**Kick-off: pocket multitool with pliers**

Cyclists, campers and caretakers want one pocket tool for small repairs away from a workshop. We will make a pocket multitool: a pair of pliers with folding tools in its body. Plan for 100,000 a year.

**Carrying.** In the pocket it may be at most 140 mm long, 40 mm deep and 20 mm thick over everything that sticks out, and weigh at most 210 g. It must live with sweat and rain on a wipe and a drop of oil.

**Pliers.** These are reached for most, often while the other hand holds the work.
- The nose takes work 15 mm thick; nuts and rod must also hold.
- They cut 1.5 mm copper wire with a squeeze of no more than 110 N.
- A strong hand, 220 N near the ends of the handles, leaves no permanent set.
- The jaws, not the handles, end the squeeze.

**Other tools.**
- A knife. Some of our markets allow it in a pocket only if it does not lock open and its edge is under 75 mm.
- A file and scissors.
- An opener for crown caps 6 to 6.75 mm high.
- A flat driver, 5.5 x 1 mm to ISO 2380.
- A PH1 cross driver to ISO 8764, good for the 3.5 N·m proof torque of that size.

Each comes out with a fingernail or fingertip at 20 N or less. A hard squeeze on the pliers must not damage the shut tools.

**Who makes it.** We are an ordinary hand-tool firm with presses, machining, moulding, heat treatment, grinding, plating and assembly. Suppliers offer forgings, castings, sintered parts, wire goods, extrusions and catalogue parts.

**Design reasoning**

**What the hand puts in**

I size for 250 N, a little above the brief's 220 N, acting 75 mm behind the plier pivot. That is a moment of 250 x 75 = 18.8 N·m, and everything between handle and jaw must carry it. The fingers also press on whatever is folded into the body, so the shut tools are in the load path too.

**A fixed nose and one lever**

Pliers that fold between two swinging handles would pack shorter, but they need both hands to unfold. The 140 mm limit leaves room for jaws that always stand out: 44 mm of jaw and a body behind it come to 125 mm.

Two equal handles, each full of tools, are too deep. Two 18 mm bodies, a 3.5 mm gap and nearly 5 mm of knife back below make over 44 mm, against 40. So the tools live in one body, which is also the lower handle, and a slim arched lever works the lower jaw. Depth shut is 33 mm.

**Four layers in 20 mm**

Each tool layer is 2.25 mm, parted from the next by a 1.0 mm liner. Four layers, three liners and two 1.5 mm plates make 15 mm, or 17.4 mm over the pivot heads. A fifth layer would add 3.25 mm and break the limit. Six tools must therefore share four layers. The flat driver becomes the tip of the opener, and the cross driver shares a layer with the file.

The jaws take the place of the two middle layers and the liner between them, so they are 5.5 mm thick.

**Crossing the jaws**

Lever and fixed jaw cross in a half lap round a 4 mm pivot. Their flat faces keep the tips in line, and two cutting blades shear past each other on the same plane. The lever is 5.4 mm thick, so riveting cannot clamp it. Two bought disc springs to DIN 2093, 8 mm across, press it onto the fixed jaw. Each is squeezed 0.075 mm, half its rated travel, which gives a little over half of its 210 N. They take up wear and hold the lever where it is left.

The cutter lies 8 to 18 mm from the pivot. Copper at 200 MPa in shear needs about 350 N for 1.5 mm wire. At the outer end of the blade that is 350 x 18/75 = 84 N of squeeze; at the nose it would be over 200 N.

A second pin stops the fixed jaw from turning. It sits 16.65 mm from the pivot and takes 18.8 N·m / 16.65 mm = 1.13 kN. Between jaw and plate it bends over 3.25 mm. If the plates hold its ends square, that is 563 N x 3.25 / 2 on a 2.95 mm pin, or about 360 MPa; if they do not, up to twice that. Annealed 304 would yield, so this pin and the pivot are ordered in quarter-hard wire with a proof stress of 500 MPa or more. In the doubled case even that would yield at its surface, so the hold of the plates must be worked out, or the pin made thicker, before a squeeze test settles it.

**Keeping the grip off the edges**

Suppose the whole squeeze falls on the backs of the shut tools, 45 mm from their pin. No spring can resist that, and the knife edge would be driven into its spring. So knife, scissors and opener each have a kick that lands on a stop pin, 9.5 mm ahead of their own pin. It takes 250 x 45 / 9.5 = 1.2 kN into the three liners. The file has no edge, and its kick rests on its spring.

**Holding tools open without a lock**

Each flat tool has a cam-shaped tang under a backspring. Friction alone would also avoid a lock, but it fades with wear. The spring snaps the tool shut and open, and its end meets the tool's shoulder at 180 degrees.

On the scissors and opener the tang's corner, of 2.3 mm radius, lifts the spring 1.06 mm. With some 80 N on a shut tang, the beam sees 80 x 32.5 mm / 6.9 mm³, or about 375 MPa. On the corner it sees about 870 MPa, so the springs are 420 steel hardened to about 48 HRC.

On the knife such a corner would hold only 0.23 N·m, and some 4 N near the tip would fold it onto the fingers. So its tang has sharper corners, of 1.2 mm radius, on which the spring holds some 160 N x 2.5 mm = 0.4 N·m. With 0.8 mm of preload and 1.51 mm of lift, that takes the spring to 375 x 2.31 / 0.8 = 1,080 MPa, against a yield near 1,300. Its fatigue life has still to be worked out. With some 0.16 N·m of friction, opening the knife takes 0.56 N·m, or 14 N at its nick, 41 mm out.

**A cross driver that stands up**

A 4 mm shank is thicker than its layer, so it lies in a notch of the near plate. It folds out of the top to 90 degrees and makes a T-handle of the body. One spring serves both tools of this layer: its tail works the file and its middle presses on the driver's tang.

Turned hard, the driver pries the plate against the head of its pin. A 2.7 mm head would start marking the plate from about 2.5 N·m, so the head is 3.2 mm, for 2.5 x (3.2² - 2²) / (2.7² - 2²) = 4.7 N·m. An annealed pin would stretch from about 2.5 x 1.95² / (2.7² - 2²) = 2.9 N·m. So both upper pins are of the quarter-hard wire too: with 500 MPa against some 290 annealed, that makes 2.9 x 500 / 290 = 5 N·m.

**Scissors in one layer**

Each blade is half as thick as its shank, so the pair fits 2.25 mm. A hairpin of 301 strip opens them.

**Making the pieces**

- Plates, liners and shim are blanked from 304 strip, ready brushed for the plates, and deburred. This asks for one thickness and round corners; the smallest hole is 2.0 mm in a 1.5 mm plate.
- Springs and flat tools are blanked from 420 coil, hardened and ground to thickness. Tangs end at 2.2 mm, 0.05 mm under their springs.
- Jaw, lever and cross driver are investment cast in 420. Blanking cannot give the lever its 3 mm web under a wider flange, or the driver its round shank. Bearing faces, holes and edges are finished afterwards.
- Pins are headed from 304 wire.

**Closing the stack**

1. Put the scissors together as a unit.
2. Stand the anchor, upper and pivot pins in the near plate.
3. Lay on file, near spring, driver, liner and shim, then fixed jaw and lever.
4. Add knife, spring, liner, scissors, spring, far liner, disc springs, stop pin, opener and far spring.
5. Lay on the far plate. Flat tools go in low, with their springs slack; a press pushes them home and the rear pin goes in last.
6. Set the pin ends. Shoulders on the pivot and rear pins keep riveting from clamping what turns on them.

**Against the brief**

- Length, depth, thickness: met, at 125, 33 and 17.4 mm.
- Mass: about 187 g by estimate; to be weighed.
- Sweat and rain: all pieces are stainless; to be tested.
- One-handed use: nothing to unfold; lifting the lever with one hand is to be tested.
- 15 mm work: met; 40 degrees of swing opens the tips 30 mm.
- Nuts and rod: a toothed oval behind the nose; grip to be tested.
- Copper wire: 84 N worked out; to be tested.
- 220 N without set: to be tested. The lever's highest stress is estimated at 1,090 MPa at 250 N, against a yield near 1,300. The result hangs on the quarter-hard wire, which must be checked by certificate, and on how squarely the plates hold the anchor pin.
- Jaws end the squeeze: to be tested. The teeth mesh while the lever is still about 3.5 mm clear at the rear, but a hard squeeze bends the slim lever into this gap. How far must be worked out for the new lever, and the gap made wide enough.
- Skin kept out of this gap: missed. The gap also closes where the neck enters the body, and could nip skin there. So the neck must reach down far enough to fill its slot between the outer layers at every opening, and the lever must stand higher, to leave skin behind the neck some room; 40 - 33 = 7 mm of depth are free for this. The lever's shape, stress and mass have to be worked out anew, and the room tried on hands.
- Squeeze on shut tools: knife, scissors and opener have a stop, the file only its spring; to be tested. The load on that spring must be worked out first; if it is too much, the file needs a stop as well.
- Knife: met; no lock, edge about 45 mm. Still open is that 0.4 N·m, some 7 N near the tip, may fold it onto the fingers; a test must show whether the hold is enough. If not, spring and tang must be made firmer, within 20 N at the nick.
- File and scissors: both drawn; how they cut is to be tested.
- Opener and flat driver: drawn to the given sizes; fit to be tested, as is the driver's torque to ISO 2380.
- PH1 at 3.5 N·m: 4.7 N·m worked out before the driver's pin head marks the plate; to be tested. The test must also show that the pin does not stretch first.
- 20 N to open: 7 to 15 N estimated for the flat tools; all to be tested.

Two more weak spots remain. If all the rear pin's end play gathers at one tang, that tool has 0.15 mm of side play. And holding file and driver both half open brings their shared spring to about its yield, so it must be made slimmer, or its tangs lift it less, before release.

The model that follows has neither this change to the spring nor the higher lever with its longer neck yet. Both hold up its release, the lever because it spares the hand.

design.py (build123d, millimetres) builds the pieces and their assembly, and ends with product, the parts list, where each made piece names the folder of its shop programs. Its other words: bodies: what moves as one, the first standing still; joins: how the copies of a body hold; joints: a tree, each at 0 in the pose drawn; flexible: thin and springy; stops: copies that meet at the end of a range; followers: pushed along until they touch; springs: their two ends; order: each copy with the way it comes from, and how far; show: about six seconds of the product at work; stands: false if it is held, hung or bolted down; limbs: a latch, tab or flap that bends as part of its piece; yearly: how many are made in a year; spec: the ratings, loads, sizes and flows of such a product; tolerances: datums, sizes and fits that matter, by piece.

FILE: design.py
"""Lever-plier pocket multitool: a riveted stack of four tool layers, with plier jaws at the front.

Flat pieces lie in XY, x toward the jaws and y toward the lever, centred on their thickness; +z is the near side.
Outlines are corners (x, y) or (x, y, radius), counted from the plier pivot or from the tool's own pin.
"""
import math

from build123d import *


# The stack
PLATE_T, LINER_T, LAYER_T = 1.5, 1.0, 2.25
TOOL_T = LAYER_T - 0.05  # each tang turns free beside its spring
JAW_T = 2 * LAYER_T + LINER_T
LEVER_T = JAW_T - 0.1  # the lever turns free beside the fixed jaw
LAYER_PITCH = LAYER_T + LINER_T
WIDTH = 2 * PLATE_T + 4 * LAYER_T + 3 * LINER_T

# Pins: place, hole and head (diameter, height)
PIVOT, PIVOT_D, PIVOT_HEAD = (0, 0), 4.0, (4.2, 1.2)
ANCHOR, ANCHOR_D, ANCHOR_HEAD = (15.2, 6.8), 3.0, (3.9, 0.6)
UPPER_Y, UPPER_D, UPPER_HEAD = 6.3, 2.0, (3.2, 0.8)
FRONT_UPPER, REAR_UPPER = (-16.8, UPPER_Y), (-35, UPPER_Y)
REAR, REAR_D, REAR_HEAD = (-73.5, -2), 2.5, (3.1, 1.0)
PIN_PLAY, HEAD_R, POINT = 0.05, 0.45, 0.4
PIVOT_TAIL_D, REAR_TAIL_D, END_PLAY = 3.0, 2.0, 0.1  # both pivots are set against shoulders, so that they clamp nothing that moves
STOP, STOP_D, STOP_L, STOP_HEAD_D, STOP_HEAD_H = (9.5, 4.4), 2.5, 7.4, 3.2, 2.1  # from the rear pin; takes the plier grip from the shut tools
STOP_PLACE = (REAR[0] + STOP[0], REAR[1] + STOP[1])
JAW_HOLES = [(PIVOT, PIVOT_D), (ANCHOR, ANCHOR_D)]
CLEAR_HOLES = [(place, d + 0.1) for place, d in JAW_HOLES]  # two pins locate a spring; others pass through clear
UPPER_HOLES = [(FRONT_UPPER, UPPER_D), (REAR_UPPER, UPPER_D)]
NEAR_SPRING_HOLES = [JAW_HOLES[1], UPPER_HOLES[0]]
NEAR_PLATE_HOLES, FAR_PLATE_HOLES = ([(PIVOT, PIVOT_TAIL_D), JAW_HOLES[1], *UPPER_HOLES, (REAR, d)] for d in (REAR_D, REAR_TAIL_D))
LINER_HOLES = [*UPPER_HOLES, (REAR, REAR_D), (STOP_PLACE, STOP_D)]
TANG_HOLES = [((0, 0), REAR_D)]

# Two disc springs DIN 2093 A 8, rim to rim in a window of the far liner, press the lever on the fixed jaw; drawn free, each is squeezed 0.075
DISC_D, DISC_BORE, DISC_T, DISC_H = 8, 4.2, 0.4, 0.6
FAR_LINER_HOLES = [*LINER_HOLES, CLEAR_HOLES[1], (PIVOT, DISC_D + 0.2)]

# Cross driver, with a PH1 tip to ISO 8764. Open, its end flat lies on the near spring and its back on that spring's beak
SHANK_D, DRIVER_L, SHANK_OFFSET = 4.0, 34.2, 0.95
PH1_TIP_D, PH1_CONE, PH1_CORE_D, PH1_FLUTE = 1.27, 26.5, 1.0, 7
PH1_FLOOR_W, PH1_FLOOR_ANGLE, PH1_FLANK_ANGLE = 0.54, 138, 92
FLUTE_L, SCOOP_X, SCOOP_R = 7, -9, 2
DRIVER_R, DRIVER_SWING = 2.7, 90
DRIVER_CAM = [(1.6, -DRIVER_R, 2.6), (DRIVER_R, -1.8, 0.9), (DRIVER_R, DRIVER_R, 1.9)]  # a gentle ramp to open, a long flat to hold it open
DRIVER_TANG = [*DRIVER_CAM, (SCOOP_X, DRIVER_R, 2), (-11.5, 1.6), (-11.5, -1.6), (-4, -2, 3), (-1.5, -DRIVER_R, 3)]

# Plates, liners and shim
TAIL = [(-50, -9, 500), (-78.3, -9, 1.5), (-81.4, -1, 22), (-80.2, 8, 2)]
CROWN = (-35, 9, 150)
EAR = [(-3, 9.3, 1.5), (-1, 10.5, 1.5), (17.8, 11.1, 0.8), (18.3, 4.4, 2.8), (8.4, 3.1, 3.5)]
CHIN = [(8.4, -10.6, 0.8), (-5, -8.2, 60)]
NOTCH_Y = UPPER_Y - SHANK_D / 2  # the shut driver lies on the notch's floor
NOTCH = [(-71, 8.2, 0.8), (-69.8, NOTCH_Y, 3.5), (-43.5, NOTCH_Y, 0.8), (-41, 8.9, 0.8)]
NOSE = [(-16, 9.2, 4), (-13.5, 6.5, 2)]  # rounded under the lever's neck
NEAR_PLATE = [*TAIL, *NOTCH, CROWN, *EAR, *CHIN]
FAR_PLATE = [*TAIL, CROWN, *EAR, *CHIN]
LINER = [*TAIL, CROWN, *NOSE, (-13.5, -8.3, 2)]
FAR_LINER = [*TAIL, CROWN, *EAR, (8.4, -8.1, 4)]
SHIM = [(-12.6, 9.1, 0.5), *EAR, (8.4, -7, 4), (-7, -7, 6)]

# A tang is a cam with two flats and an end. Shut, its kick lies on the stop pin (the file's on its spring); open, its shoulder on the spring's end
TANG_R, TANG_CAM_R, KNIFE_CAM_R, FILE_TANG_R, FILE_CAM_R, TANG_END = 4.5, 2.3, 1.2, 3.0, 1.2, 0.2  # the knife's sharper corners hold it open more firmly
SHOULDER_X, BACK_Y, FILE_BACK_Y, TOOL_SWING = 4.3, -9.6, -6.6, 180
KICK_Y, OPENER_KICK_Y = STOP[1] - (STOP_D - PIN_PLAY) / 2, STOP[1] - STOP_HEAD_D / 2
TANG, KNIFE_TANG, FILE_TANG = ([(SHOULDER_X, back, 0.8), (SHOULDER_X, -r, 0.5), (-r - TANG_END, -r, cam), (-r - TANG_END, r, cam)]
                               for r, cam, back in ((TANG_R, TANG_CAM_R, BACK_Y), (TANG_R, KNIFE_CAM_R, BACK_Y), (FILE_TANG_R, FILE_CAM_R, FILE_BACK_Y)))
KICK, OPENER_KICK = ([(0, TANG_R, 6), (6, y, 6)] for y in (KICK_Y, OPENER_KICK_Y))

# Backsprings are drawn as made: each tail, listed as it sits, slopes by its preload into its tang, of which pin play gives back a third
PRELOAD, NEAR_PRELOAD, ROOT, NEAR_ROOT = 1.2, 1.45, (-36.5, UPPER_Y), (-38, 1)
SPRING_END = REAR[0] - SHOULDER_X
SEAT_Y, FILE_SEAT_Y, DRIVER_SEAT_Y = REAR[1] + TANG_R, REAR[1] + FILE_TANG_R, UPPER_Y - DRIVER_R
SPRING_TAIL = [(-41, 4.5, 20), (-66.5, 5.8, 2), (-69, SEAT_Y, 1.3), (SPRING_END + 0.2, SEAT_Y, 0.8), (SPRING_END, 8.3, 1.3)]
NEAR_TAIL = [(-52, -0.6, 60), (-65.5, FILE_SEAT_Y, 20), (SPRING_END + 0.1, FILE_SEAT_Y, 0.8), (SPRING_END, 5.6, 1.3), (-73, 5.5, 1.3), (-70.5, 3.5, 2)]
SPRUNG_TAIL, SPRUNG_NEAR_TAIL = ([(x, y - preload * (root[0] - x) / (root[0] - REAR[0]), r) for x, y, r in corners]
                                 for corners, root, preload in ((SPRING_TAIL, ROOT, PRELOAD), (NEAR_TAIL, NEAR_ROOT, NEAR_PRELOAD)))
SEAT, NEAR_SEAT = SPRUNG_TAIL[2:4], SPRUNG_NEAR_TAIL[1:3]
BEAM = [(-19, 3.5, 3), (-23, 5.6, 4), (-35, 3.5, 10), *SPRUNG_TAIL, CROWN]
CHEEK = [*EAR, (6, -4.5, 4)]  # the outer springs run on beside the jaws
BACKSPRING = [*BEAM, *NOSE, (-13.5, 3.5, 2)]
FAR_SPRING = [*BEAM, *CHEEK, (-4, -4.5, 4), (-8, 3.5, 4)]
BEAK_X = REAR_UPPER[0] + DRIVER_R
BEAK = [(-30, 5.6, 3), (BEAK_X, 7.7, 0.5), (BEAK_X, 8.8, 0.3), (-30.4, 8.6, 0.8), (-29.7, 9.1, 0.8)]  # its flat end stops the open driver
NEAR_SPRING = [*BEAK, *CHEEK, (-4, -4.2, 10), (-12, -2.6, 20), (-24, -2.5, 40), (-38, -1.7, 40), *SPRUNG_NEAR_TAIL, (-42, DRIVER_SEAT_Y, 30), (-31, DRIVER_SEAT_Y, 6), (-22, 0.6, 15),
               (-5, 0.3, 2.2), (-5, 3.7, 1), (-20, 3.7, 5)]

# Nail nicks are V grooves: middle of the straight side, slant, length, depth, and length of the level floor (0: a crescent)
NICK_ANGLE = 60
KNIFE_NICK, FILE_NICK = ((39.5, -10.3), -3, 11, 0.8, 8), ((49.1, -8.1), -4, 7.5, 1.1, 0)
OPENER_NICK, SCISSOR_NICK = ((25, -9.5), 0, 9, 0.9, 6), ((9, -4.7), 0, 9, 0.7, 6)  # on the far side, one ahead of the other

# Knife: a flat grind, an edge bevel and a swedge on each side, as (edge, height, angle)
KNIFE = [*KNIFE_TANG, *KICK, (11.2, KICK_Y, 1), (12.6, 0.9, 1.3), (15.5, 2.8, 1.3), (47, 1.8, 25), (59.7, -4.8, 0.8), (49.5, -12.1, 14)]
PLUNGE, EDGE_ANGLE = (13.3, 2.5), 18
KNIFE_GRINDS = [([(63, 1), PLUNGE], 0.25, 5), ([(61, -5.8), (47, 1.5, 25), PLUNGE], 0, EDGE_ANGLE), ([(6, -9.7), (52, -12.2)], 0.8, 18)]
KNIFE_BEVELS = [(edge, side * z, side * angle) for edge, z, angle in KNIFE_GRINDS for side in (1, -1)]

# File, single cut: sharp teeth face the tip, their crests just under the ground face of the tang
FILE = [*FILE_TANG, (7.2, FILE_TANG_R, 1), (10, -0.3, 2), (39, -0.3, 30), (61.5, -5.7, 1.3), (56, -9.6, 8), (42.3, -8.3, 0.5), (42.3, FILE_BACK_Y, 0.5)]
FIRST_TOOTH, TOOTH_PITCH, TOOTH_COUNT, TOOTH_ANGLE, TOOTH_L = (24, -4.7), 0.6, 62, 100, 10.5  # milled, not chisel cut
RAKE, GULLET, CREST_Z = 10, 60, TOOL_T / 2 - 0.05
TOOTH_SLOPES = [math.tan(math.radians(a)) for a in (-RAKE, GULLET - RAKE)]
TOOTH_DEPTH = TOOTH_PITCH / (TOOTH_SLOPES[1] - TOOTH_SLOPES[0])

# Opener: a leading lip 7.3 from the bar takes crown caps 6 to 6.75 high; the flat driver tip, 5.5 x 1 to ISO 2380, folds inside the plates
OPENER_L, OPENER_BACK_Y, FLAT_Y, FLAT_W, FLAT_T, FLAT_ANGLE = 45, -10.6, -6.4, 5.5, 1.0, 5
BAR_Y, LIP_Y = FLAT_Y + FLAT_W, 3.6
OPENER = [*TANG, *OPENER_KICK, (12.5, OPENER_KICK_Y, 4), (19, 6.1, 5), (25, 6.1, 2.5), (27.8, LIP_Y, 0.3), (22, 3, 2), (22, -5.4, 2.5), (39, BAR_Y, 6),
          (OPENER_L, BAR_Y, 0.3), (OPENER_L, FLAT_Y, 0.3), (39, FLAT_Y, 6), (32, OPENER_BACK_Y, 6), (18, OPENER_BACK_Y, 30)]
OPENER_BEVELS = [([(OPENER_L, FLAT_Y - 2), (OPENER_L, BAR_Y + 1)], side * FLAT_T / 2, side * FLAT_ANGLE) for side in (1, -1)]

# Scissors: the blades are half as thick as the shanks; the lever's corners count from the rivet
RIVET, RIVET_D, RIVET_HEAD_D = (37.5, -5), 2.5, 3.6
BLADE_L, BLADE_LAP, LAP_X, BEVEL_X, SHEAR_ANGLE, SNIP = 22, 0.4, -5, 4.5, 55, 22
BOW_X, BOW = 8, 0.4  # from there on each shear face leans so many degrees into the other, so that the edges press where they cross; ground in, not bent
BLADE_TAPER = 1  # of the outer faces, so that the tips, pressed apart, still fold between the liners
TIP_BOW = (BLADE_L - BOW_X) * math.tan(math.radians(BOW))
LEAF_T, LEAF_W, LEAF_BACK, LOOP_R, LOOP, LEAF_LEG = 0.6, 2.0, 11.6, 2.7, 189, 15.3  # a hairpin
TOE_L, TOE_ANGLE, KINK = 1.9, 3, 5  # its root is kinked, and wedges itself between the floor and the lip of the arm's slit
SLIT_X, SLIT_Y, SLIT_L, SLIT_W, LIP_T = 25, -6.5, 5.5, 0.7, 1.7
LEAF_ROOT, LIP_TOP = (SLIT_X + SLIT_L - 0.2, SLIT_Y + SLIT_W - LEAF_T / 2), SLIT_Y + SLIT_W + LIP_T
ARM_EDGE_Y, TAIL_Y = RIVET[1] - BLADE_LAP, KICK_Y - RIVET[1]
SCISSOR_ARM = [*TANG, *KICK, (13.2, KICK_Y, 0.5), (13.2, SLIT_Y, 2.5), (SLIT_X, SLIT_Y, 0.5), (SLIT_X, LIP_TOP, 0.5), (33, LIP_TOP, 1.5), (35, -1.4, 3), (50.5, -1.8, 30),
               (RIVET[0] + BLADE_L, -4.1, 0.5), (RIVET[0] + BLADE_L, ARM_EDGE_Y), (41.1, ARM_EDGE_Y, 0.5), (40, -10.2, 3), (18, -10.2, 30)]
HEEL = [tuple(Vector(LAP_X, y).rotate(Axis.Z, SNIP))[:2] for y in (-3.8, 0)]  # lies flat on the arm's step when open
SCISSOR_LEVER = [(-26.2, TAIL_Y, 0.8), (-26.2, 11.6, 2.2), (-19, 11.4, 6), (-8, 6, 15), (2.6, 3.6, 3), (3.6, BLADE_LAP, 0.5), (BLADE_L, BLADE_LAP),
                 (BLADE_L, -1.5, 0.5), (15.5, -5.8, 10), (*HEEL[0], 1), HEEL[1], (-4.4, 1.6, 0.6), (-22, TAIL_Y, 3)]
ARM_BEVEL = ([(RIVET[0] + x, ARM_EDGE_Y) for x in (BEVEL_X, BLADE_L + 1)], -TIP_BOW, SHEAR_ANGLE)
LEVER_BEVEL = ([(x, BLADE_LAP) for x in (BLADE_L + 1, BEVEL_X)], TIP_BOW, -SHEAR_ANGLE)

# Plier jaws: fine teeth that mesh, a toothed oval, and two blades that shear past each other on the joint's face
JAW_Y, JAW_TOP, JAW_BOTTOM, TIP_X, TIP_T, TAPER_X, EDGE_R = -0.8, 11.2, -11.8, 44.3, 3.6, 29, 0.6
OVAL_X, OVAL_HALF = 23.1, [(0, 2.2), (0.85, 2.9), (1.8, 1.9), (2.6, 2.5), (3.5, 1.5), (4.3, 1.5)]
OVAL = [(OVAL_X - x, y) for x, y in OVAL_HALF[:0:-1]] + [(OVAL_X + x, y) for x, y in OVAL_HALF]
FINE_COUNT, FINE_DEPTH = 17, 0.45
FINE_PITCH = (TIP_X - OVAL[-1][0]) / FINE_COUNT
FINE = [(OVAL[-1][0] + k * FINE_PITCH / 2, JAW_Y + (-1) ** k * FINE_DEPTH / 2) for k in range(2 * FINE_COUNT + 1)]
UPPER_CUTTER, CUTTER_LAP, CUTTER_ANGLE, CUTTER_RELIEF = [(8, -0.7), (18.2, -1.8)], 0.4, 60, 2.3
LOWER_CUTTER = [(x, y + CUTTER_LAP) for x, y in UPPER_CUTTER]
CUTTER_WAY = (Vector(UPPER_CUTTER[1]) - UPPER_CUTTER[0]).normalized()
RUN_OUT = 0.8  # each bevel runs on past the end of its blade, into the oval
BLADE_ROOT_R, BLADE_ROOT_L = 1.5, 1  # the lever's blade leaves its boss in a fillet, and its bevel begins ahead of this
UPPER_EDGE, LOWER_EDGE = ([tuple(Vector(root) + start * CUTTER_WAY)[:2], tuple(Vector(end) + RUN_OUT * CUTTER_WAY)[:2]]
                          for (root, end), start in ((UPPER_CUTTER, 0), (LOWER_CUTTER, BLADE_ROOT_L)))
UPPER_BEVEL, LOWER_BEVEL = (UPPER_EDGE, 0, CUTTER_ANGLE), (LOWER_EDGE[::-1], 0, -CUTTER_ANGLE)
BOSS_R, ROOT_R, SHOULDER_R, BACK_ANGLE, JAW_SWING = 7.5, 0.5, 9, 60, 40  # half-lap joint and its stop
LAP_R = BOSS_R + ROOT_R
RELIEF_R = 3  # the lever's shoulder runs into its boss in a round relief

# Lever: a full neck, then a grip that is a web under a flange
GRIP_TOP, GRIP_UNDER = [(-77.6, 16.2), (-42, 19.2), (-20, 17.9)], [(-75, 11.6), (-45, 14.2), (-26.3, 13.7)]
NECK_TOP, NECK_UNDER = [(-8.6, 15.2), (-3.9, 11.8)], (-15.3, 9.8)
WEB_T, FLANGE_T, COVE_R, COVE_CORNER_R, GRIP_END_T, GRIP_TAPER_X = 3.0, 0.6, 2.5, 2.7, 3.2, -69

FLOOR = 13.8  # height of the pivot when the knife's back is on the table


def polar(r, angle):
    return r * math.cos(math.radians(angle)), r * math.sin(math.radians(angle))


def outline(corners):
    with BuildSketch(mode=Mode.PRIVATE) as sketch:
        with BuildLine():
            FilletPolyline([c[:2] for c in corners], radius=[c[2] if len(c) > 2 else 0 for c in corners], close=True)
        make_face()
    face = sketch.face()
    return face if face.normal_at().Z > 0 else -face


def blank(corners, thickness, holes):
    """A flat piece of one outline, with its pin holes."""
    with BuildPart(mode=Mode.PRIVATE) as piece:
        with BuildSketch():
            add(outline(corners))
            for place, d in holes:
                with Locations(place):
                    Circle(d / 2, mode=Mode.SUBTRACT)
        extrude(amount=thickness / 2, both=True)
    return piece.part


def edge_path(edge):
    with BuildLine(mode=Mode.PRIVATE) as path:
        if len(edge) > 2:
            FilletPolyline([c[:2] for c in edge], radius=edge[1][2])
        else:
            Line(edge)
    return path.wire()


def bevel(edge, z, angle):
    """What is ground off along an edge: the metal lies to its left and rises from z (falls, if the angle is negative)."""
    path, rise = edge_path(edge), math.copysign(JAW_T / 2 + 0.1 if abs(angle) > 45 else TOOL_T / 2 - abs(z) + 0.1, angle)
    run, ahead = rise / math.tan(math.radians(angle)), path % 0
    with BuildPart(mode=Mode.PRIVATE) as cut:
        with BuildSketch(Plane((*edge[0], z), x_dir=(-ahead.Y, ahead.X, 0), z_dir=ahead)):
            Polygon((-run / 5, -rise / 5), (run, rise), (-run / 5, rise), align=None)
        sweep(path=path)
    return cut.part


def nick_root(size, z, side):
    """The line along the bottom of a nick in the face at z, which looks to that side, and the way up its long wall."""
    place, slant, length, depth, level = size
    lean, seat = depth * math.tan(math.radians(NICK_ANGLE / 2)), Location((*place, z), (0, 0, slant))
    with BuildLine(mode=Mode.PRIVATE) as root:
        if level:
            Polyline((-length / 2, 0), (-level / 2, lean, -side * depth), (level / 2, lean, -side * depth), (length / 2, 0))
        else:
            ThreePointArc((-length / 2, 0), (0, lean, -side * depth), (length / 2, 0))
    return root.wire().moved(seat), Vector(0, lean, side * depth).rotate(Axis.Z, slant)


def nick(size, z, side):
    root, up = nick_root(size, z, side)
    return Solid.extrude(Face(root.close()), 1.5 * up)


def taper(x0, x1, t0, t1):
    """The two wedges that thin a piece from t0 at x0 to t1 at x1."""
    with BuildPart(mode=Mode.PRIVATE) as cut:
        with BuildSketch(Plane.XZ):
            Polygon((2 * x0 - x1, t0 - t1 / 2), (2 * x1 - x0, t1 - t0 / 2), (2 * x1 - x0, t0), align=None)
        extrude(amount=25, both=True)
        mirror(about=Plane.XY)
    return cut.part


def rim(piece, where):
    """The edges along both flanks of the outer faces whose middle and normal pass the test."""
    return [e for f in piece.faces() if where(f.center(), f.normal_at()) for e in f.edges() if abs(e.center().Z) > 1]


def lap(side):
    """The half of a plier member that makes room, on that side, for the other member's boss and blade."""
    with BuildPart(mode=Mode.PRIVATE) as cut:
        with BuildSketch():
            Circle(LAP_R)
            with Locations((OVAL[0][0], JAW_Y - side * CUTTER_RELIEF)):
                Rectangle(OVAL[0][0], BOSS_R, align=(Align.MAX, Align.MIN if side > 0 else Align.MAX))
        extrude(amount=side * JAW_T)
        fillet(cut.faces().filter_by(Plane.XY).sort_by_distance((0, 0, 0))[0].edges(), ROOT_R)
    return cut.part


def make_near_plate():
    return blank(NEAR_PLATE, PLATE_T, NEAR_PLATE_HOLES)


def make_far_plate():
    return blank(FAR_PLATE, PLATE_T, FAR_PLATE_HOLES)


def make_liner():
    return blank(LINER, LINER_T, LINER_HOLES)


def make_far_liner():
    return blank(FAR_LINER, LINER_T, FAR_LINER_HOLES)


def make_jaw_shim():
    return blank(SHIM, LINER_T, JAW_HOLES)


def make_backspring():
    return blank(BACKSPRING, LAYER_T, UPPER_HOLES)


def make_far_spring():
    return blank(FAR_SPRING, LAYER_T, UPPER_HOLES + CLEAR_HOLES)


def make_near_spring():
    """One arm for two tools: the file lifts its tail, which presses its middle against the cross driver's tang."""
    return blank(NEAR_SPRING, LAYER_T, NEAR_SPRING_HOLES + CLEAR_HOLES[:1])

def make_fixed_jaw():
    back = [(JAW_TOP / math.tan(math.radians(BACK_ANGLE)), JAW_TOP), (19, JAW_TOP, 10), (TIP_X, 0.8, 1)]
    oval = [(x, JAW_Y + y) for x, y in OVAL]
    with BuildPart() as jaw:
        with BuildSketch() as side:
            add(outline([PIVOT, *back, *FINE[::-1], *oval[::-1], *UPPER_CUTTER[::-1]]))
            Circle(BOSS_R)
            fillet(side.vertices().sort_by_distance(polar(BOSS_R, BACK_ANGLE))[0], ROOT_R)
        extrude(amount=JAW_T / 2, both=True)
        add(taper(TAPER_X, TIP_X, JAW_T, TIP_T), mode=Mode.SUBTRACT)
        fillet(rim(jaw, lambda middle, normal: middle.X > BOSS_R and normal.Y > 0.8), EDGE_R)
        add(lap(-1), mode=Mode.SUBTRACT)
        add(bevel(*UPPER_BEVEL), mode=Mode.SUBTRACT)
        for place, d in JAW_HOLES:
            with Locations(place):
                Hole(d / 2)
    return jaw.part

def make_lever():
    stop = BACK_ANGLE + JAW_SWING
    shoulder, throat = polar(SHOULDER_R, stop), polar(BOSS_R, 190)
    heel = tuple(Vector(LOWER_CUTTER[0]) - BLADE_ROOT_L * CUTTER_WAY)[:2]
    oval = [(x, JAW_Y - y) for x, y in OVAL]
    back = [(TIP_X, -2.6, 1), (20.5, JAW_BOTTOM, 10), (7, JAW_BOTTOM, 8), (-5, -4.5)]
    with BuildPart() as lever:
        with BuildSketch() as side:
            add(outline([PIVOT, heel, LOWER_CUTTER[1], *oval, *FINE, *back]))
            Circle(BOSS_R)
            fillet(side.vertices().sort_by_distance(heel)[0], BLADE_ROOT_R)
        extrude(amount=LEVER_T / 2, both=True)
        add(taper(TAPER_X, TIP_X, LEVER_T, TIP_T), mode=Mode.SUBTRACT)
        fillet(rim(lever, lambda middle, normal: middle.X > BOSS_R and normal.Y < -0.8), EDGE_R)
        with BuildPart() as handle:
            with BuildSketch():
                with BuildLine():
                    arch = ThreePointArc(GRIP_TOP, mode=Mode.PRIVATE)
                    Spline(*GRIP_TOP, *NECK_TOP, shoulder, tangents=(arch % 0, -Vector(shoulder)))
                    Polyline(shoulder, PIVOT, throat)
                    Spline(GRIP_UNDER[-1], NECK_UNDER, throat, tangents=(polar(1, -11), polar(1, -72)))
                    ThreePointArc(GRIP_UNDER)
                    Line(GRIP_TOP[0], GRIP_UNDER[0])
                make_face()
            extrude(amount=LEVER_T / 2, both=True)
            fillet(rim(handle, lambda middle, normal: normal.Y > 0.5), EDGE_R)
        with Locations(Vector(BOSS_R, -RELIEF_R).rotate(Axis.Z, stop)):
            Hole(RELIEF_R)
        with BuildPart(mode=Mode.SUBTRACT) as coves:  # both sides of the web
            with BuildSketch(Plane.XY.offset(WEB_T / 2)) as cove:
                with Locations(arch.arc_center):
                    Circle(arch.radius - FLANGE_T)
                with Locations((GRIP_UNDER[-1][0], 0)):
                    Rectangle(60, 30, align=(Align.MAX, Align.MIN), mode=Mode.INTERSECT)
                fillet(cove.vertices().sort_by_distance(GRIP_TOP[-1])[0], COVE_CORNER_R)
            extrude(amount=LEVER_T)
            fillet(coves.edges().group_by(Axis.Z)[0], COVE_R)
            mirror(about=Plane.XY)
        add(taper(GRIP_TAPER_X, GRIP_TOP[0][0], LEVER_T, GRIP_END_T), mode=Mode.SUBTRACT)
        add(lap(1), mode=Mode.SUBTRACT)
        add(bevel(*LOWER_BEVEL), mode=Mode.SUBTRACT)
        Hole(PIVOT_D / 2)
    return lever.part


def make_cross_driver():
    r, cone = SHANK_D / 2, (SHANK_D - PH1_TIP_D) / 2 / math.tan(math.radians(PH1_CONE))
    tip = Plane((-DRIVER_L, 0, SHANK_OFFSET), x_dir=(0, 1, 0), z_dir=(1, 0, 0))
    axis = Axis(tip.origin, tip.z_dir)
    roots = [(0, PH1_CORE_D / 2), (cone, PH1_CORE_D / 2 + cone * math.tan(math.radians(PH1_FLUTE))), (FLUTE_L, r + 0.05)]
    floor = Vector(PH1_FLOOR_W / 2 / math.tan(math.radians(PH1_FLOOR_ANGLE / 2)), PH1_FLOOR_W / 2)
    flank = floor + polar(r, PH1_FLANK_ANGLE / 2)
    with BuildPart() as driver:
        with BuildSketch(Plane.XY.offset(SHANK_OFFSET)):
            Polygon((-DRIVER_L, 0), (SCOOP_X, 0), (SCOOP_X, r), (cone - DRIVER_L, r), (-DRIVER_L, PH1_TIP_D / 2), align=None)
        revolve(axis=axis)
        for along, root in roots:  # four flutes; they run out straight, not in an arc
            with BuildSketch(tip.offset(along)):
                with Locations((root, 0)):
                    Polygon((floor.X, -floor.Y), (flank.X, -flank.Y), flank, floor, (0, 0), align=None)
        flute = loft(ruled=True, mode=Mode.PRIVATE)
        add([flute.rotate(axis, 90 * k) for k in range(4)], mode=Mode.SUBTRACT)
        with BuildSketch(Plane.XZ):  # the shank runs down to the flat tang
            with Locations((SCOOP_X, TOOL_T / 2 + SCOOP_R)):
                Circle(SCOOP_R)
        extrude(amount=SHANK_D, both=True, mode=Mode.SUBTRACT)
        add(blank(DRIVER_TANG, TOOL_T, [((0, 0), UPPER_D)]))
    return driver.part


def make_file():
    cut = TOOL_T / 2 - CREST_Z + TOOTH_DEPTH
    with BuildPart() as file:
        add(blank(FILE, TOOL_T, TANG_HOLES))
        with BuildSketch(Plane.XZ.offset(-FIRST_TOOTH[1])):
            with Locations([(FIRST_TOOTH[0] + k * TOOTH_PITCH, CREST_Z - TOOTH_DEPTH) for k in range(TOOTH_COUNT)]):
                Polygon((0, 0), *[(cut * slope, cut) for slope in TOOTH_SLOPES[::-1]], align=None)
        extrude(amount=TOOTH_L / 2, dir=polar(1, TOOTH_ANGLE), both=True, mode=Mode.SUBTRACT)
        add(nick(FILE_NICK, TOOL_T / 2, 1), mode=Mode.SUBTRACT)
    return file.part


def make_knife():
    with BuildPart() as knife:
        add(blank(KNIFE, TOOL_T, TANG_HOLES))
        for grind in KNIFE_BEVELS:
            add(bevel(*grind), mode=Mode.SUBTRACT)
        add(nick(KNIFE_NICK, TOOL_T / 2, 1), mode=Mode.SUBTRACT)
    return knife.part


def make_opener():
    with BuildPart() as opener:
        add(blank(OPENER, TOOL_T, TANG_HOLES))
        for grind in OPENER_BEVELS:
            add(bevel(*grind), mode=Mode.SUBTRACT)
        add(nick(OPENER_NICK, -TOOL_T / 2, -1), mode=Mode.SUBTRACT)
    return opener.part


def half_lap(side):
    """What a scissor blade lacks: on that side half its thickness, flat round the rivet and then bowed toward the other blade; on the other side a taper."""
    end, outer = BOW_X + BLADE_L, -side * TOOL_T / 2
    bow, thinning = (side * BLADE_L * math.tan(math.radians(a)) for a in (BOW, BLADE_TAPER))
    with BuildPart(mode=Mode.PRIVATE) as cut:
        with BuildSketch(Plane.XZ):
            Polygon((LAP_X, 0), (BOW_X, 0), (end, bow), (end, side * TOOL_T), (LAP_X, side * TOOL_T), align=None)
            Polygon((BOW_X, outer), (end, outer + thinning), (end, outer), align=None)
        extrude(amount=8, both=True)
    return cut.part


def make_scissor_arm():
    with BuildPart() as arm:
        add(blank(SCISSOR_ARM, TOOL_T, TANG_HOLES))
        add(Pos(RIVET) * half_lap(-1), mode=Mode.SUBTRACT)
        with Locations((SLIT_X, SLIT_Y + SLIT_W / 2)):
            Box(2 * SLIT_L, SLIT_W, TOOL_T, mode=Mode.SUBTRACT)
        with Locations((*RIVET, TOOL_T / 2)):
            CounterSinkHole(RIVET_D / 2, RIVET_HEAD_D / 2, counter_sink_angle=90)
        add(bevel(*ARM_BEVEL), mode=Mode.SUBTRACT)
    return arm.part


def make_scissor_lever():
    with BuildPart() as lever:
        add(blank(SCISSOR_LEVER, TOOL_T, []))
        add(half_lap(1), mode=Mode.SUBTRACT)
        with Locations(Location((0, 0, -TOOL_T / 2), (180, 0, 0))):
            CounterSinkHole(RIVET_D / 2, RIVET_HEAD_D / 2, counter_sink_angle=90)
        add(bevel(*LEVER_BEVEL), mode=Mode.SUBTRACT)
        add(nick(SCISSOR_NICK, -TOOL_T / 2, -1), mode=Mode.SUBTRACT)
    return lever.part


def leaf_path():
    with BuildLine(mode=Mode.PRIVATE) as path:
        toe = PolarLine((0, 0), TOE_L, 180 + TOE_ANGLE)
        kink = JernArc(toe @ 1, toe % 1, LOOP_R, -KINK)
        back = PolarLine(kink @ 1, LEAF_BACK, direction=kink % 1)
        loop = JernArc(back @ 1, back % 1, LOOP_R, -LOOP)
        PolarLine(loop @ 1, LEAF_LEG, direction=loop % 1)
    return path.wire()


def make_scissor_spring():
    """A hairpin leaf, as it sits with the scissors shut; free, it stands wider open and its kink is sharper."""
    path = leaf_path()
    with BuildPart() as spring:
        with BuildSketch(Plane(path @ 0, x_dir=(0, 0, 1), z_dir=path % 0)):
            Rectangle(LEAF_W, LEAF_T)
        sweep(path=path)
    return spring.part


def make_scissor_rivet():
    """Its heads fill both countersinks, so the blades have no end play."""
    r, head = (RIVET_D - PIN_PLAY) / 2, RIVET_HEAD_D / 2
    with BuildPart() as rivet:
        with BuildSketch(Plane.XZ):
            Polygon((0, 0), (r, 0), (r, TOOL_T / 2 - head + r), (head, TOOL_T / 2), (0, TOOL_T / 2), align=None)
        revolve()
        mirror(about=Plane.XY)
    return rivet.part


def pin(head, far_hole, hole, near_hole, end_play=0):
    """A pin as set, with a head on each plate; where a plate's hole is smaller, it has a shoulder."""
    z = -WIDTH / 2 - head[1]
    with BuildPart() as piece:
        with BuildSketch(Plane.XZ) as section:
            for d, length in (head, (far_hole - PIN_PLAY, PLATE_T), (hole - PIN_PLAY, WIDTH - 2 * PLATE_T + end_play), (near_hole - PIN_PLAY, PLATE_T), head):
                with Locations((0, z)):
                    Rectangle(d / 2, length, align=Align.MIN)
                z += length
            rims = section.vertices().group_by(Axis.X)[-1].sort_by(Axis.Y)
            fillet([rims[0], rims[-1]], HEAD_R)
        revolve()
    return piece.part


def make_pivot_pin():
    return pin(PIVOT_HEAD, PIVOT_TAIL_D, PIVOT_D, PIVOT_TAIL_D)


def make_anchor_pin():
    return pin(ANCHOR_HEAD, ANCHOR_D, ANCHOR_D, ANCHOR_D)


def make_upper_pin():
    return pin(UPPER_HEAD, UPPER_D, UPPER_D, UPPER_D)


def make_rear_pin():
    return pin(REAR_HEAD, REAR_TAIL_D, REAR_D, REAR_D, END_PLAY)


def make_stop_pin():
    """Passes through the three liners; its head is shut in between the far liner and the far plate."""
    with BuildPart() as piece:
        Cylinder(STOP_HEAD_D / 2, STOP_HEAD_H, align=(Align.CENTER, Align.CENTER, Align.MAX))
        Cylinder((STOP_D - PIN_PLAY) / 2, STOP_L, align=(Align.CENTER, Align.CENTER, Align.MIN))
        chamfer(piece.edges().sort_by(Axis.Z)[-1], POINT / 2)
    return piece.part


def make_disc_spring():
    with BuildPart() as disc:
        with BuildSketch(Plane.XZ):
            Polygon((DISC_D / 2, 0), (DISC_D / 2, DISC_T), (DISC_BORE / 2, DISC_H), (DISC_BORE / 2, DISC_H - DISC_T), align=None)
        revolve()
    return disc.part


# Places in the product
LAYERS = [(k - 1.5) * LAYER_PITCH for k in range(4)]
PLATE_Y = (WIDTH - PLATE_T) / 2
FAR_LINER_FACE = LAYER_PITCH + LINER_T / 2
SCISSOR_PIVOT, LEAF_PLACE = ((REAR[0] + x, REAR[1] + y) for x, y in (RIVET, LEAF_ROOT))
LEAF_TIP = tuple(leaf_path() @ 1 + LEAF_PLACE)


def point(place, y=0):
    return [place[0], y, FLOOR + place[1]]


def at(place, y=0):
    return Location(point(place, y), (90, 0, 0))


if __name__ == "__main__":
    liner, backspring, upper_pin, disc = make_liner(), make_backspring(), make_upper_pin(), make_disc_spring()
    assembly = Compound(children=[
        at(PIVOT, -PLATE_Y) * make_near_plate(),  # Near plate-1
        at(PIVOT, PLATE_Y) * make_far_plate(),  # Far plate-1
        *[at(PIVOT, y) * liner for y in (-LAYER_PITCH, 0)],  # Liner
        at(PIVOT, LAYER_PITCH) * make_far_liner(),  # Far liner-1
        at(PIVOT, -LAYER_PITCH) * make_jaw_shim(),  # Jaw shim-1
        at(PIVOT, LAYERS[0]) * make_near_spring(),  # Near spring-1
        *[at(PIVOT, y) * backspring for y in LAYERS[1:3]],  # Backspring
        at(PIVOT, LAYERS[3]) * make_far_spring(),  # Far spring-1
        at(PIVOT) * make_fixed_jaw(),  # Fixed jaw-1
        at(PIVOT) * make_lever(),  # Lever-1
        *[at(PIVOT, (FAR_LINER_FACE + LEVER_T / 2) / 2) * Rot(X=turn) * disc for turn in (0, 180)],  # Disc spring
        at(REAR_UPPER, LAYERS[0]) * make_cross_driver(),  # Cross driver-1
        at(REAR, LAYERS[0]) * make_file(),  # File-1
        at(REAR, LAYERS[1]) * make_knife(),  # Knife-1
        at(REAR, LAYERS[2]) * make_scissor_arm(),  # Scissor arm-1
        at(SCISSOR_PIVOT, LAYERS[2]) * make_scissor_lever(),  # Scissor lever-1
        at(SCISSOR_PIVOT, LAYERS[2]) * make_scissor_rivet(),  # Scissor rivet-1
        at(LEAF_PLACE, LAYERS[2]) * make_scissor_spring(),  # Scissor spring-1
        at(REAR, LAYERS[3]) * make_opener(),  # Opener-1
        at(PIVOT) * make_pivot_pin(),  # Pivot pin-1
        at(ANCHOR) * make_anchor_pin(),  # Anchor pin-1
        *[at(place) * upper_pin for place in (FRONT_UPPER, REAR_UPPER)],  # Upper pin
        at(REAR) * make_rear_pin(),  # Rear pin-1
        at(STOP_PLACE, FAR_LINER_FACE) * make_stop_pin(),  # Stop pin-1
    ])

ACROSS, BACK = [0, 1, 0], [0, -1, 0]
FRONT_PINS = ["Anchor pin-1", "Upper pin-1", "Upper pin-2"]
TOOLS = {"file": ("File-1", "file spring"), "knife": ("Knife-1", "Backspring-1"), "scissors": ("Scissor arm-1", "Backspring-2"), "opener": ("Opener-1", "opener spring")}
SCISSORS = ["Scissor arm-1", "Scissor rivet-1", "Scissor spring-1", "Scissor lever-1"]
STACK = ["Pivot pin-1", "File-1", "Near spring-1", "Cross driver-1", "Liner-1", "Jaw shim-1", "Fixed jaw-1", "Lever-1", "Knife-1", "Backspring-1", "Liner-2", "@scissors", "Backspring-2",
         "Far liner-1", "Disc spring-1", "Disc spring-2", "Stop pin-1", "Opener-1", "Far spring-1", "Far plate-1"]
LAID_LOW = {spring: {"aside": {tool: [0, 0, -NEAR_PRELOAD] for tool in tools}}
            for spring, tools in (("Near spring-1", ["File-1"]), ("Backspring-1", ["Knife-1"]), ("Backspring-2", [*SCISSORS, "scissor blade"]), ("Far spring-1", ["Opener-1"]))}
LIFT, KNIFE_LIFT, FILE_LIFT = (preload + math.hypot(r + TANG_END - cam, r - cam) + cam - r  # a spring's tail on the corner of its tang
                               for preload, r, cam in ((PRELOAD, TANG_R, TANG_CAM_R), (PRELOAD, TANG_R, KNIFE_CAM_R), (NEAR_PRELOAD, FILE_TANG_R, FILE_CAM_R)))


def pieces(names, material, finish="brushed stainless steel", **more):
    return {name: {"folder": name.lower().replace(" ", "_"), "material": material, "finish": finish, **more} for name in names}


def hinge(name, place, swing, on="body", **more):
    return {"name": name, "type": "hinge", "on": on, "moves": name, "at": point(place), "axis": ACROSS, "range": [0, swing], **more}


def bend(root, lift):
    return round(math.degrees(lift / (root[0] - REAR[0])), 2)


def tail(name, of, layer, root, lift):
    """The arm of an outer spring, behind its fulcrum."""
    return {"name": name, "of": of, "box": [[SPRING_END - 1, -6, -LAYER_T], [root[0], 10, LAYER_T]], "at": point(root, LAYERS[layer]), "axis": ACROSS, "range": [0, bend(root, lift)]}


product = {
    "name": "Pocket multitool with lever pliers",
    "yearly": 100000,
    "pieces": {  # the plates come from brushed strip; the other brushed faces show the grain of the grinder
        **pieces(["Near plate", "Far plate"], "stainless steel 304"),
        **pieces(["Liner", "Far liner", "Jaw shim", "Stop pin"], "stainless steel 304", "stainless steel"),
        **pieces(["Near spring", "Backspring", "Far spring", "Fixed jaw", "Lever", "File", "Knife", "Scissor arm", "Scissor lever", "Opener"], "stainless steel 420"),
        **pieces(["Cross driver"], "stainless steel 420", "polished stainless steel"),
        **pieces(["Pivot pin", "Anchor pin", "Upper pin", "Rear pin", "Scissor rivet"], "stainless steel 304", "stainless steel", set=True),
        **pieces(["Scissor spring"], "stainless spring steel 301", "stainless steel", flexible=True),
        "Disc spring": {"bought": "disc spring DIN 2093 A, 8 x 4.2 x 0.4, 210 N", "material": "stainless spring steel 301", "finish": "stainless steel", "grams": 0.11, "flexible": True}},
    "bodies": {"body": ["Near plate-1"], "pliers": ["Lever-1"], "driver": ["Cross driver-1"], "file": ["File-1"], "knife": ["Knife-1"], "opener": ["Opener-1"],
               "scissors": SCISSORS[:3], "snip": SCISSORS[3:], "knife spring": ["Backspring-1"], "scissors spring": ["Backspring-2"]},
    "joins": [*[[name, "Far plate-1", "stake"] for name in ("Pivot pin-1", *FRONT_PINS, "Rear pin-1")], ["Pivot pin-1", "Near plate-1", "stake"], ["Scissor rivet-1", "Scissor arm-1", "stake"]],
    "joints": [hinge("pliers", PIVOT, JAW_SWING, holds_by=["Disc spring-1", "Lever-1"]),
               hinge("driver", REAR_UPPER, DRIVER_SWING, holds_by=["Near spring-1", "Cross driver-1"]),  # the spring's middle gives 0.5 to the tang's corner
               *[hinge(name, REAR, TOOL_SWING, holds_by=[spring, tool]) for name, (tool, spring) in TOOLS.items()],
               *[hinge(f"{name} spring", REAR_UPPER, bend(REAR_UPPER, lift), flexes=TOOLS[name][1])
                 for name, lift in (("knife", KNIFE_LIFT + 0.02), ("scissors", LIFT))],  # the knife's spring tilts more, which costs it a little lift
               hinge("snip", SCISSOR_PIVOT, SNIP, "scissors", after={"scissors": TOOL_SWING})],  # the leaf opens the blades as soon as they leave the body

    "limbs": [tail("file spring", "Near spring-1", 0, NEAR_ROOT, FILE_LIFT), tail("opener spring", "Far spring-1", 3, ROOT, LIFT),
              {"name": "scissor blade", "of": "Scissor lever-1", "box": [[BOW_X, -8, -TOOL_T], [BLADE_L + 1, 2, TOOL_T]], "at": point((SCISSOR_PIVOT[0] + BOW_X, SCISSOR_PIVOT[1]), LAYERS[2]),
               "axis": [0, 0, 1], "range": [0, 2 * BOW]}],  # both blades give, each by half of this
    "stops": [*[{"joint": "pliers", "at": end, "between": ["Lever-1", "Fixed jaw-1"]} for end in (0, JAW_SWING)],
              *[{"joint": name, "at": 0, "between": [tool, spring if name == "file" else "Stop pin-1"]} for name, (tool, spring) in TOOLS.items()],
              *[{"joint": name, "at": TOOL_SWING, "between": [tool, spring]} for name, (tool, spring) in TOOLS.items()],
              *[{"joint": "snip", "at": end, "between": ["Scissor lever-1", "Scissor arm-1"]} for end in (0, SNIP)],
              {"joint": "driver", "at": 0, "between": ["Cross driver-1", "Near plate-1"]},
              {"joint": "driver", "at": DRIVER_SWING, "between": ["Cross driver-1", "Near spring-1"]}],
    "followers": [*[{"joint": f"{name} spring", "between": [spring, tool], "toward": -1} for name, (tool, spring) in TOOLS.items()],
                  {"joint": "scissor blade", "between": ["Scissor lever-1", "Scissor arm-1"], "toward": -1}],
    "springs": [{"copy": "Scissor spring-1", "from": ["scissors", point(LEAF_PLACE, LAYERS[2])], "to": ["snip", point(LEAF_TIP, LAYERS[2])]}],

    # The tools are laid in low, so that their springs go on slack. A press then pushes all four home, and the pointed rear pin goes in last
    "order": [{"group": "scissors", "steps": [{"put": ["Scissor arm-1"]}, *[{"put": [name], "from": ACROSS, "travel": 8} for name in ("Scissor spring-1", "Scissor lever-1")],
                                              {"put": ["Scissor rivet-1"], "from": BACK, "travel": 8}]},
              {"put": ["Near plate-1"]}, {"put": FRONT_PINS, "from": BACK, "travel": 25},
              *[{"put": [name], "from": ACROSS, "travel": 25, **LAID_LOW.get(name, {})} for name in STACK], {"put": ["Rear pin-1"], "from": BACK, "travel": 25}],
    "show": [{"move": {"pliers": JAW_SWING}, "seconds": 0.7}, {"move": {"pliers": 0}, "seconds": 0.6}, {"move": {"driver": DRIVER_SWING}, "seconds": 0.6},
             {"move": {"knife": TOOL_SWING, "scissors": TOOL_SWING, "file": 90, "opener": 90}, "seconds": 1.3},
             *[{"move": {"snip": angle}, "seconds": 0.3} for angle in (SNIP, 0, SNIP, 0)],
             {"move": {"scissors": 0, "file": 0, "opener": 0}, "seconds": 1.1}, {"move": {"knife": 0, "driver": 0}, "seconds": 1}],
    "stands": False,
    # A spring's preload hangs on where its holes lie to its ground seat
    "tolerances": {name: {"datums": [[REAR[0], seat + 1, -LAYER_T / 2], [REAR[0], seat - preload, 0]], "features": [{"at": [*place, 0], "d": d, "position": PIN_PLAY} for place, d in holes]}
                   for name, seat, preload, holes in (("Backspring", SEAT_Y, PRELOAD, UPPER_HOLES), ("Far spring", SEAT_Y, PRELOAD, UPPER_HOLES),
                                                      ("Near spring", FILE_SEAT_Y, NEAR_PRELOAD, NEAR_SPRING_HOLES))},
    "spec": {"size": [125, None, 33], "loads": [{"joint": "pliers", "newtons": 250}]},
}
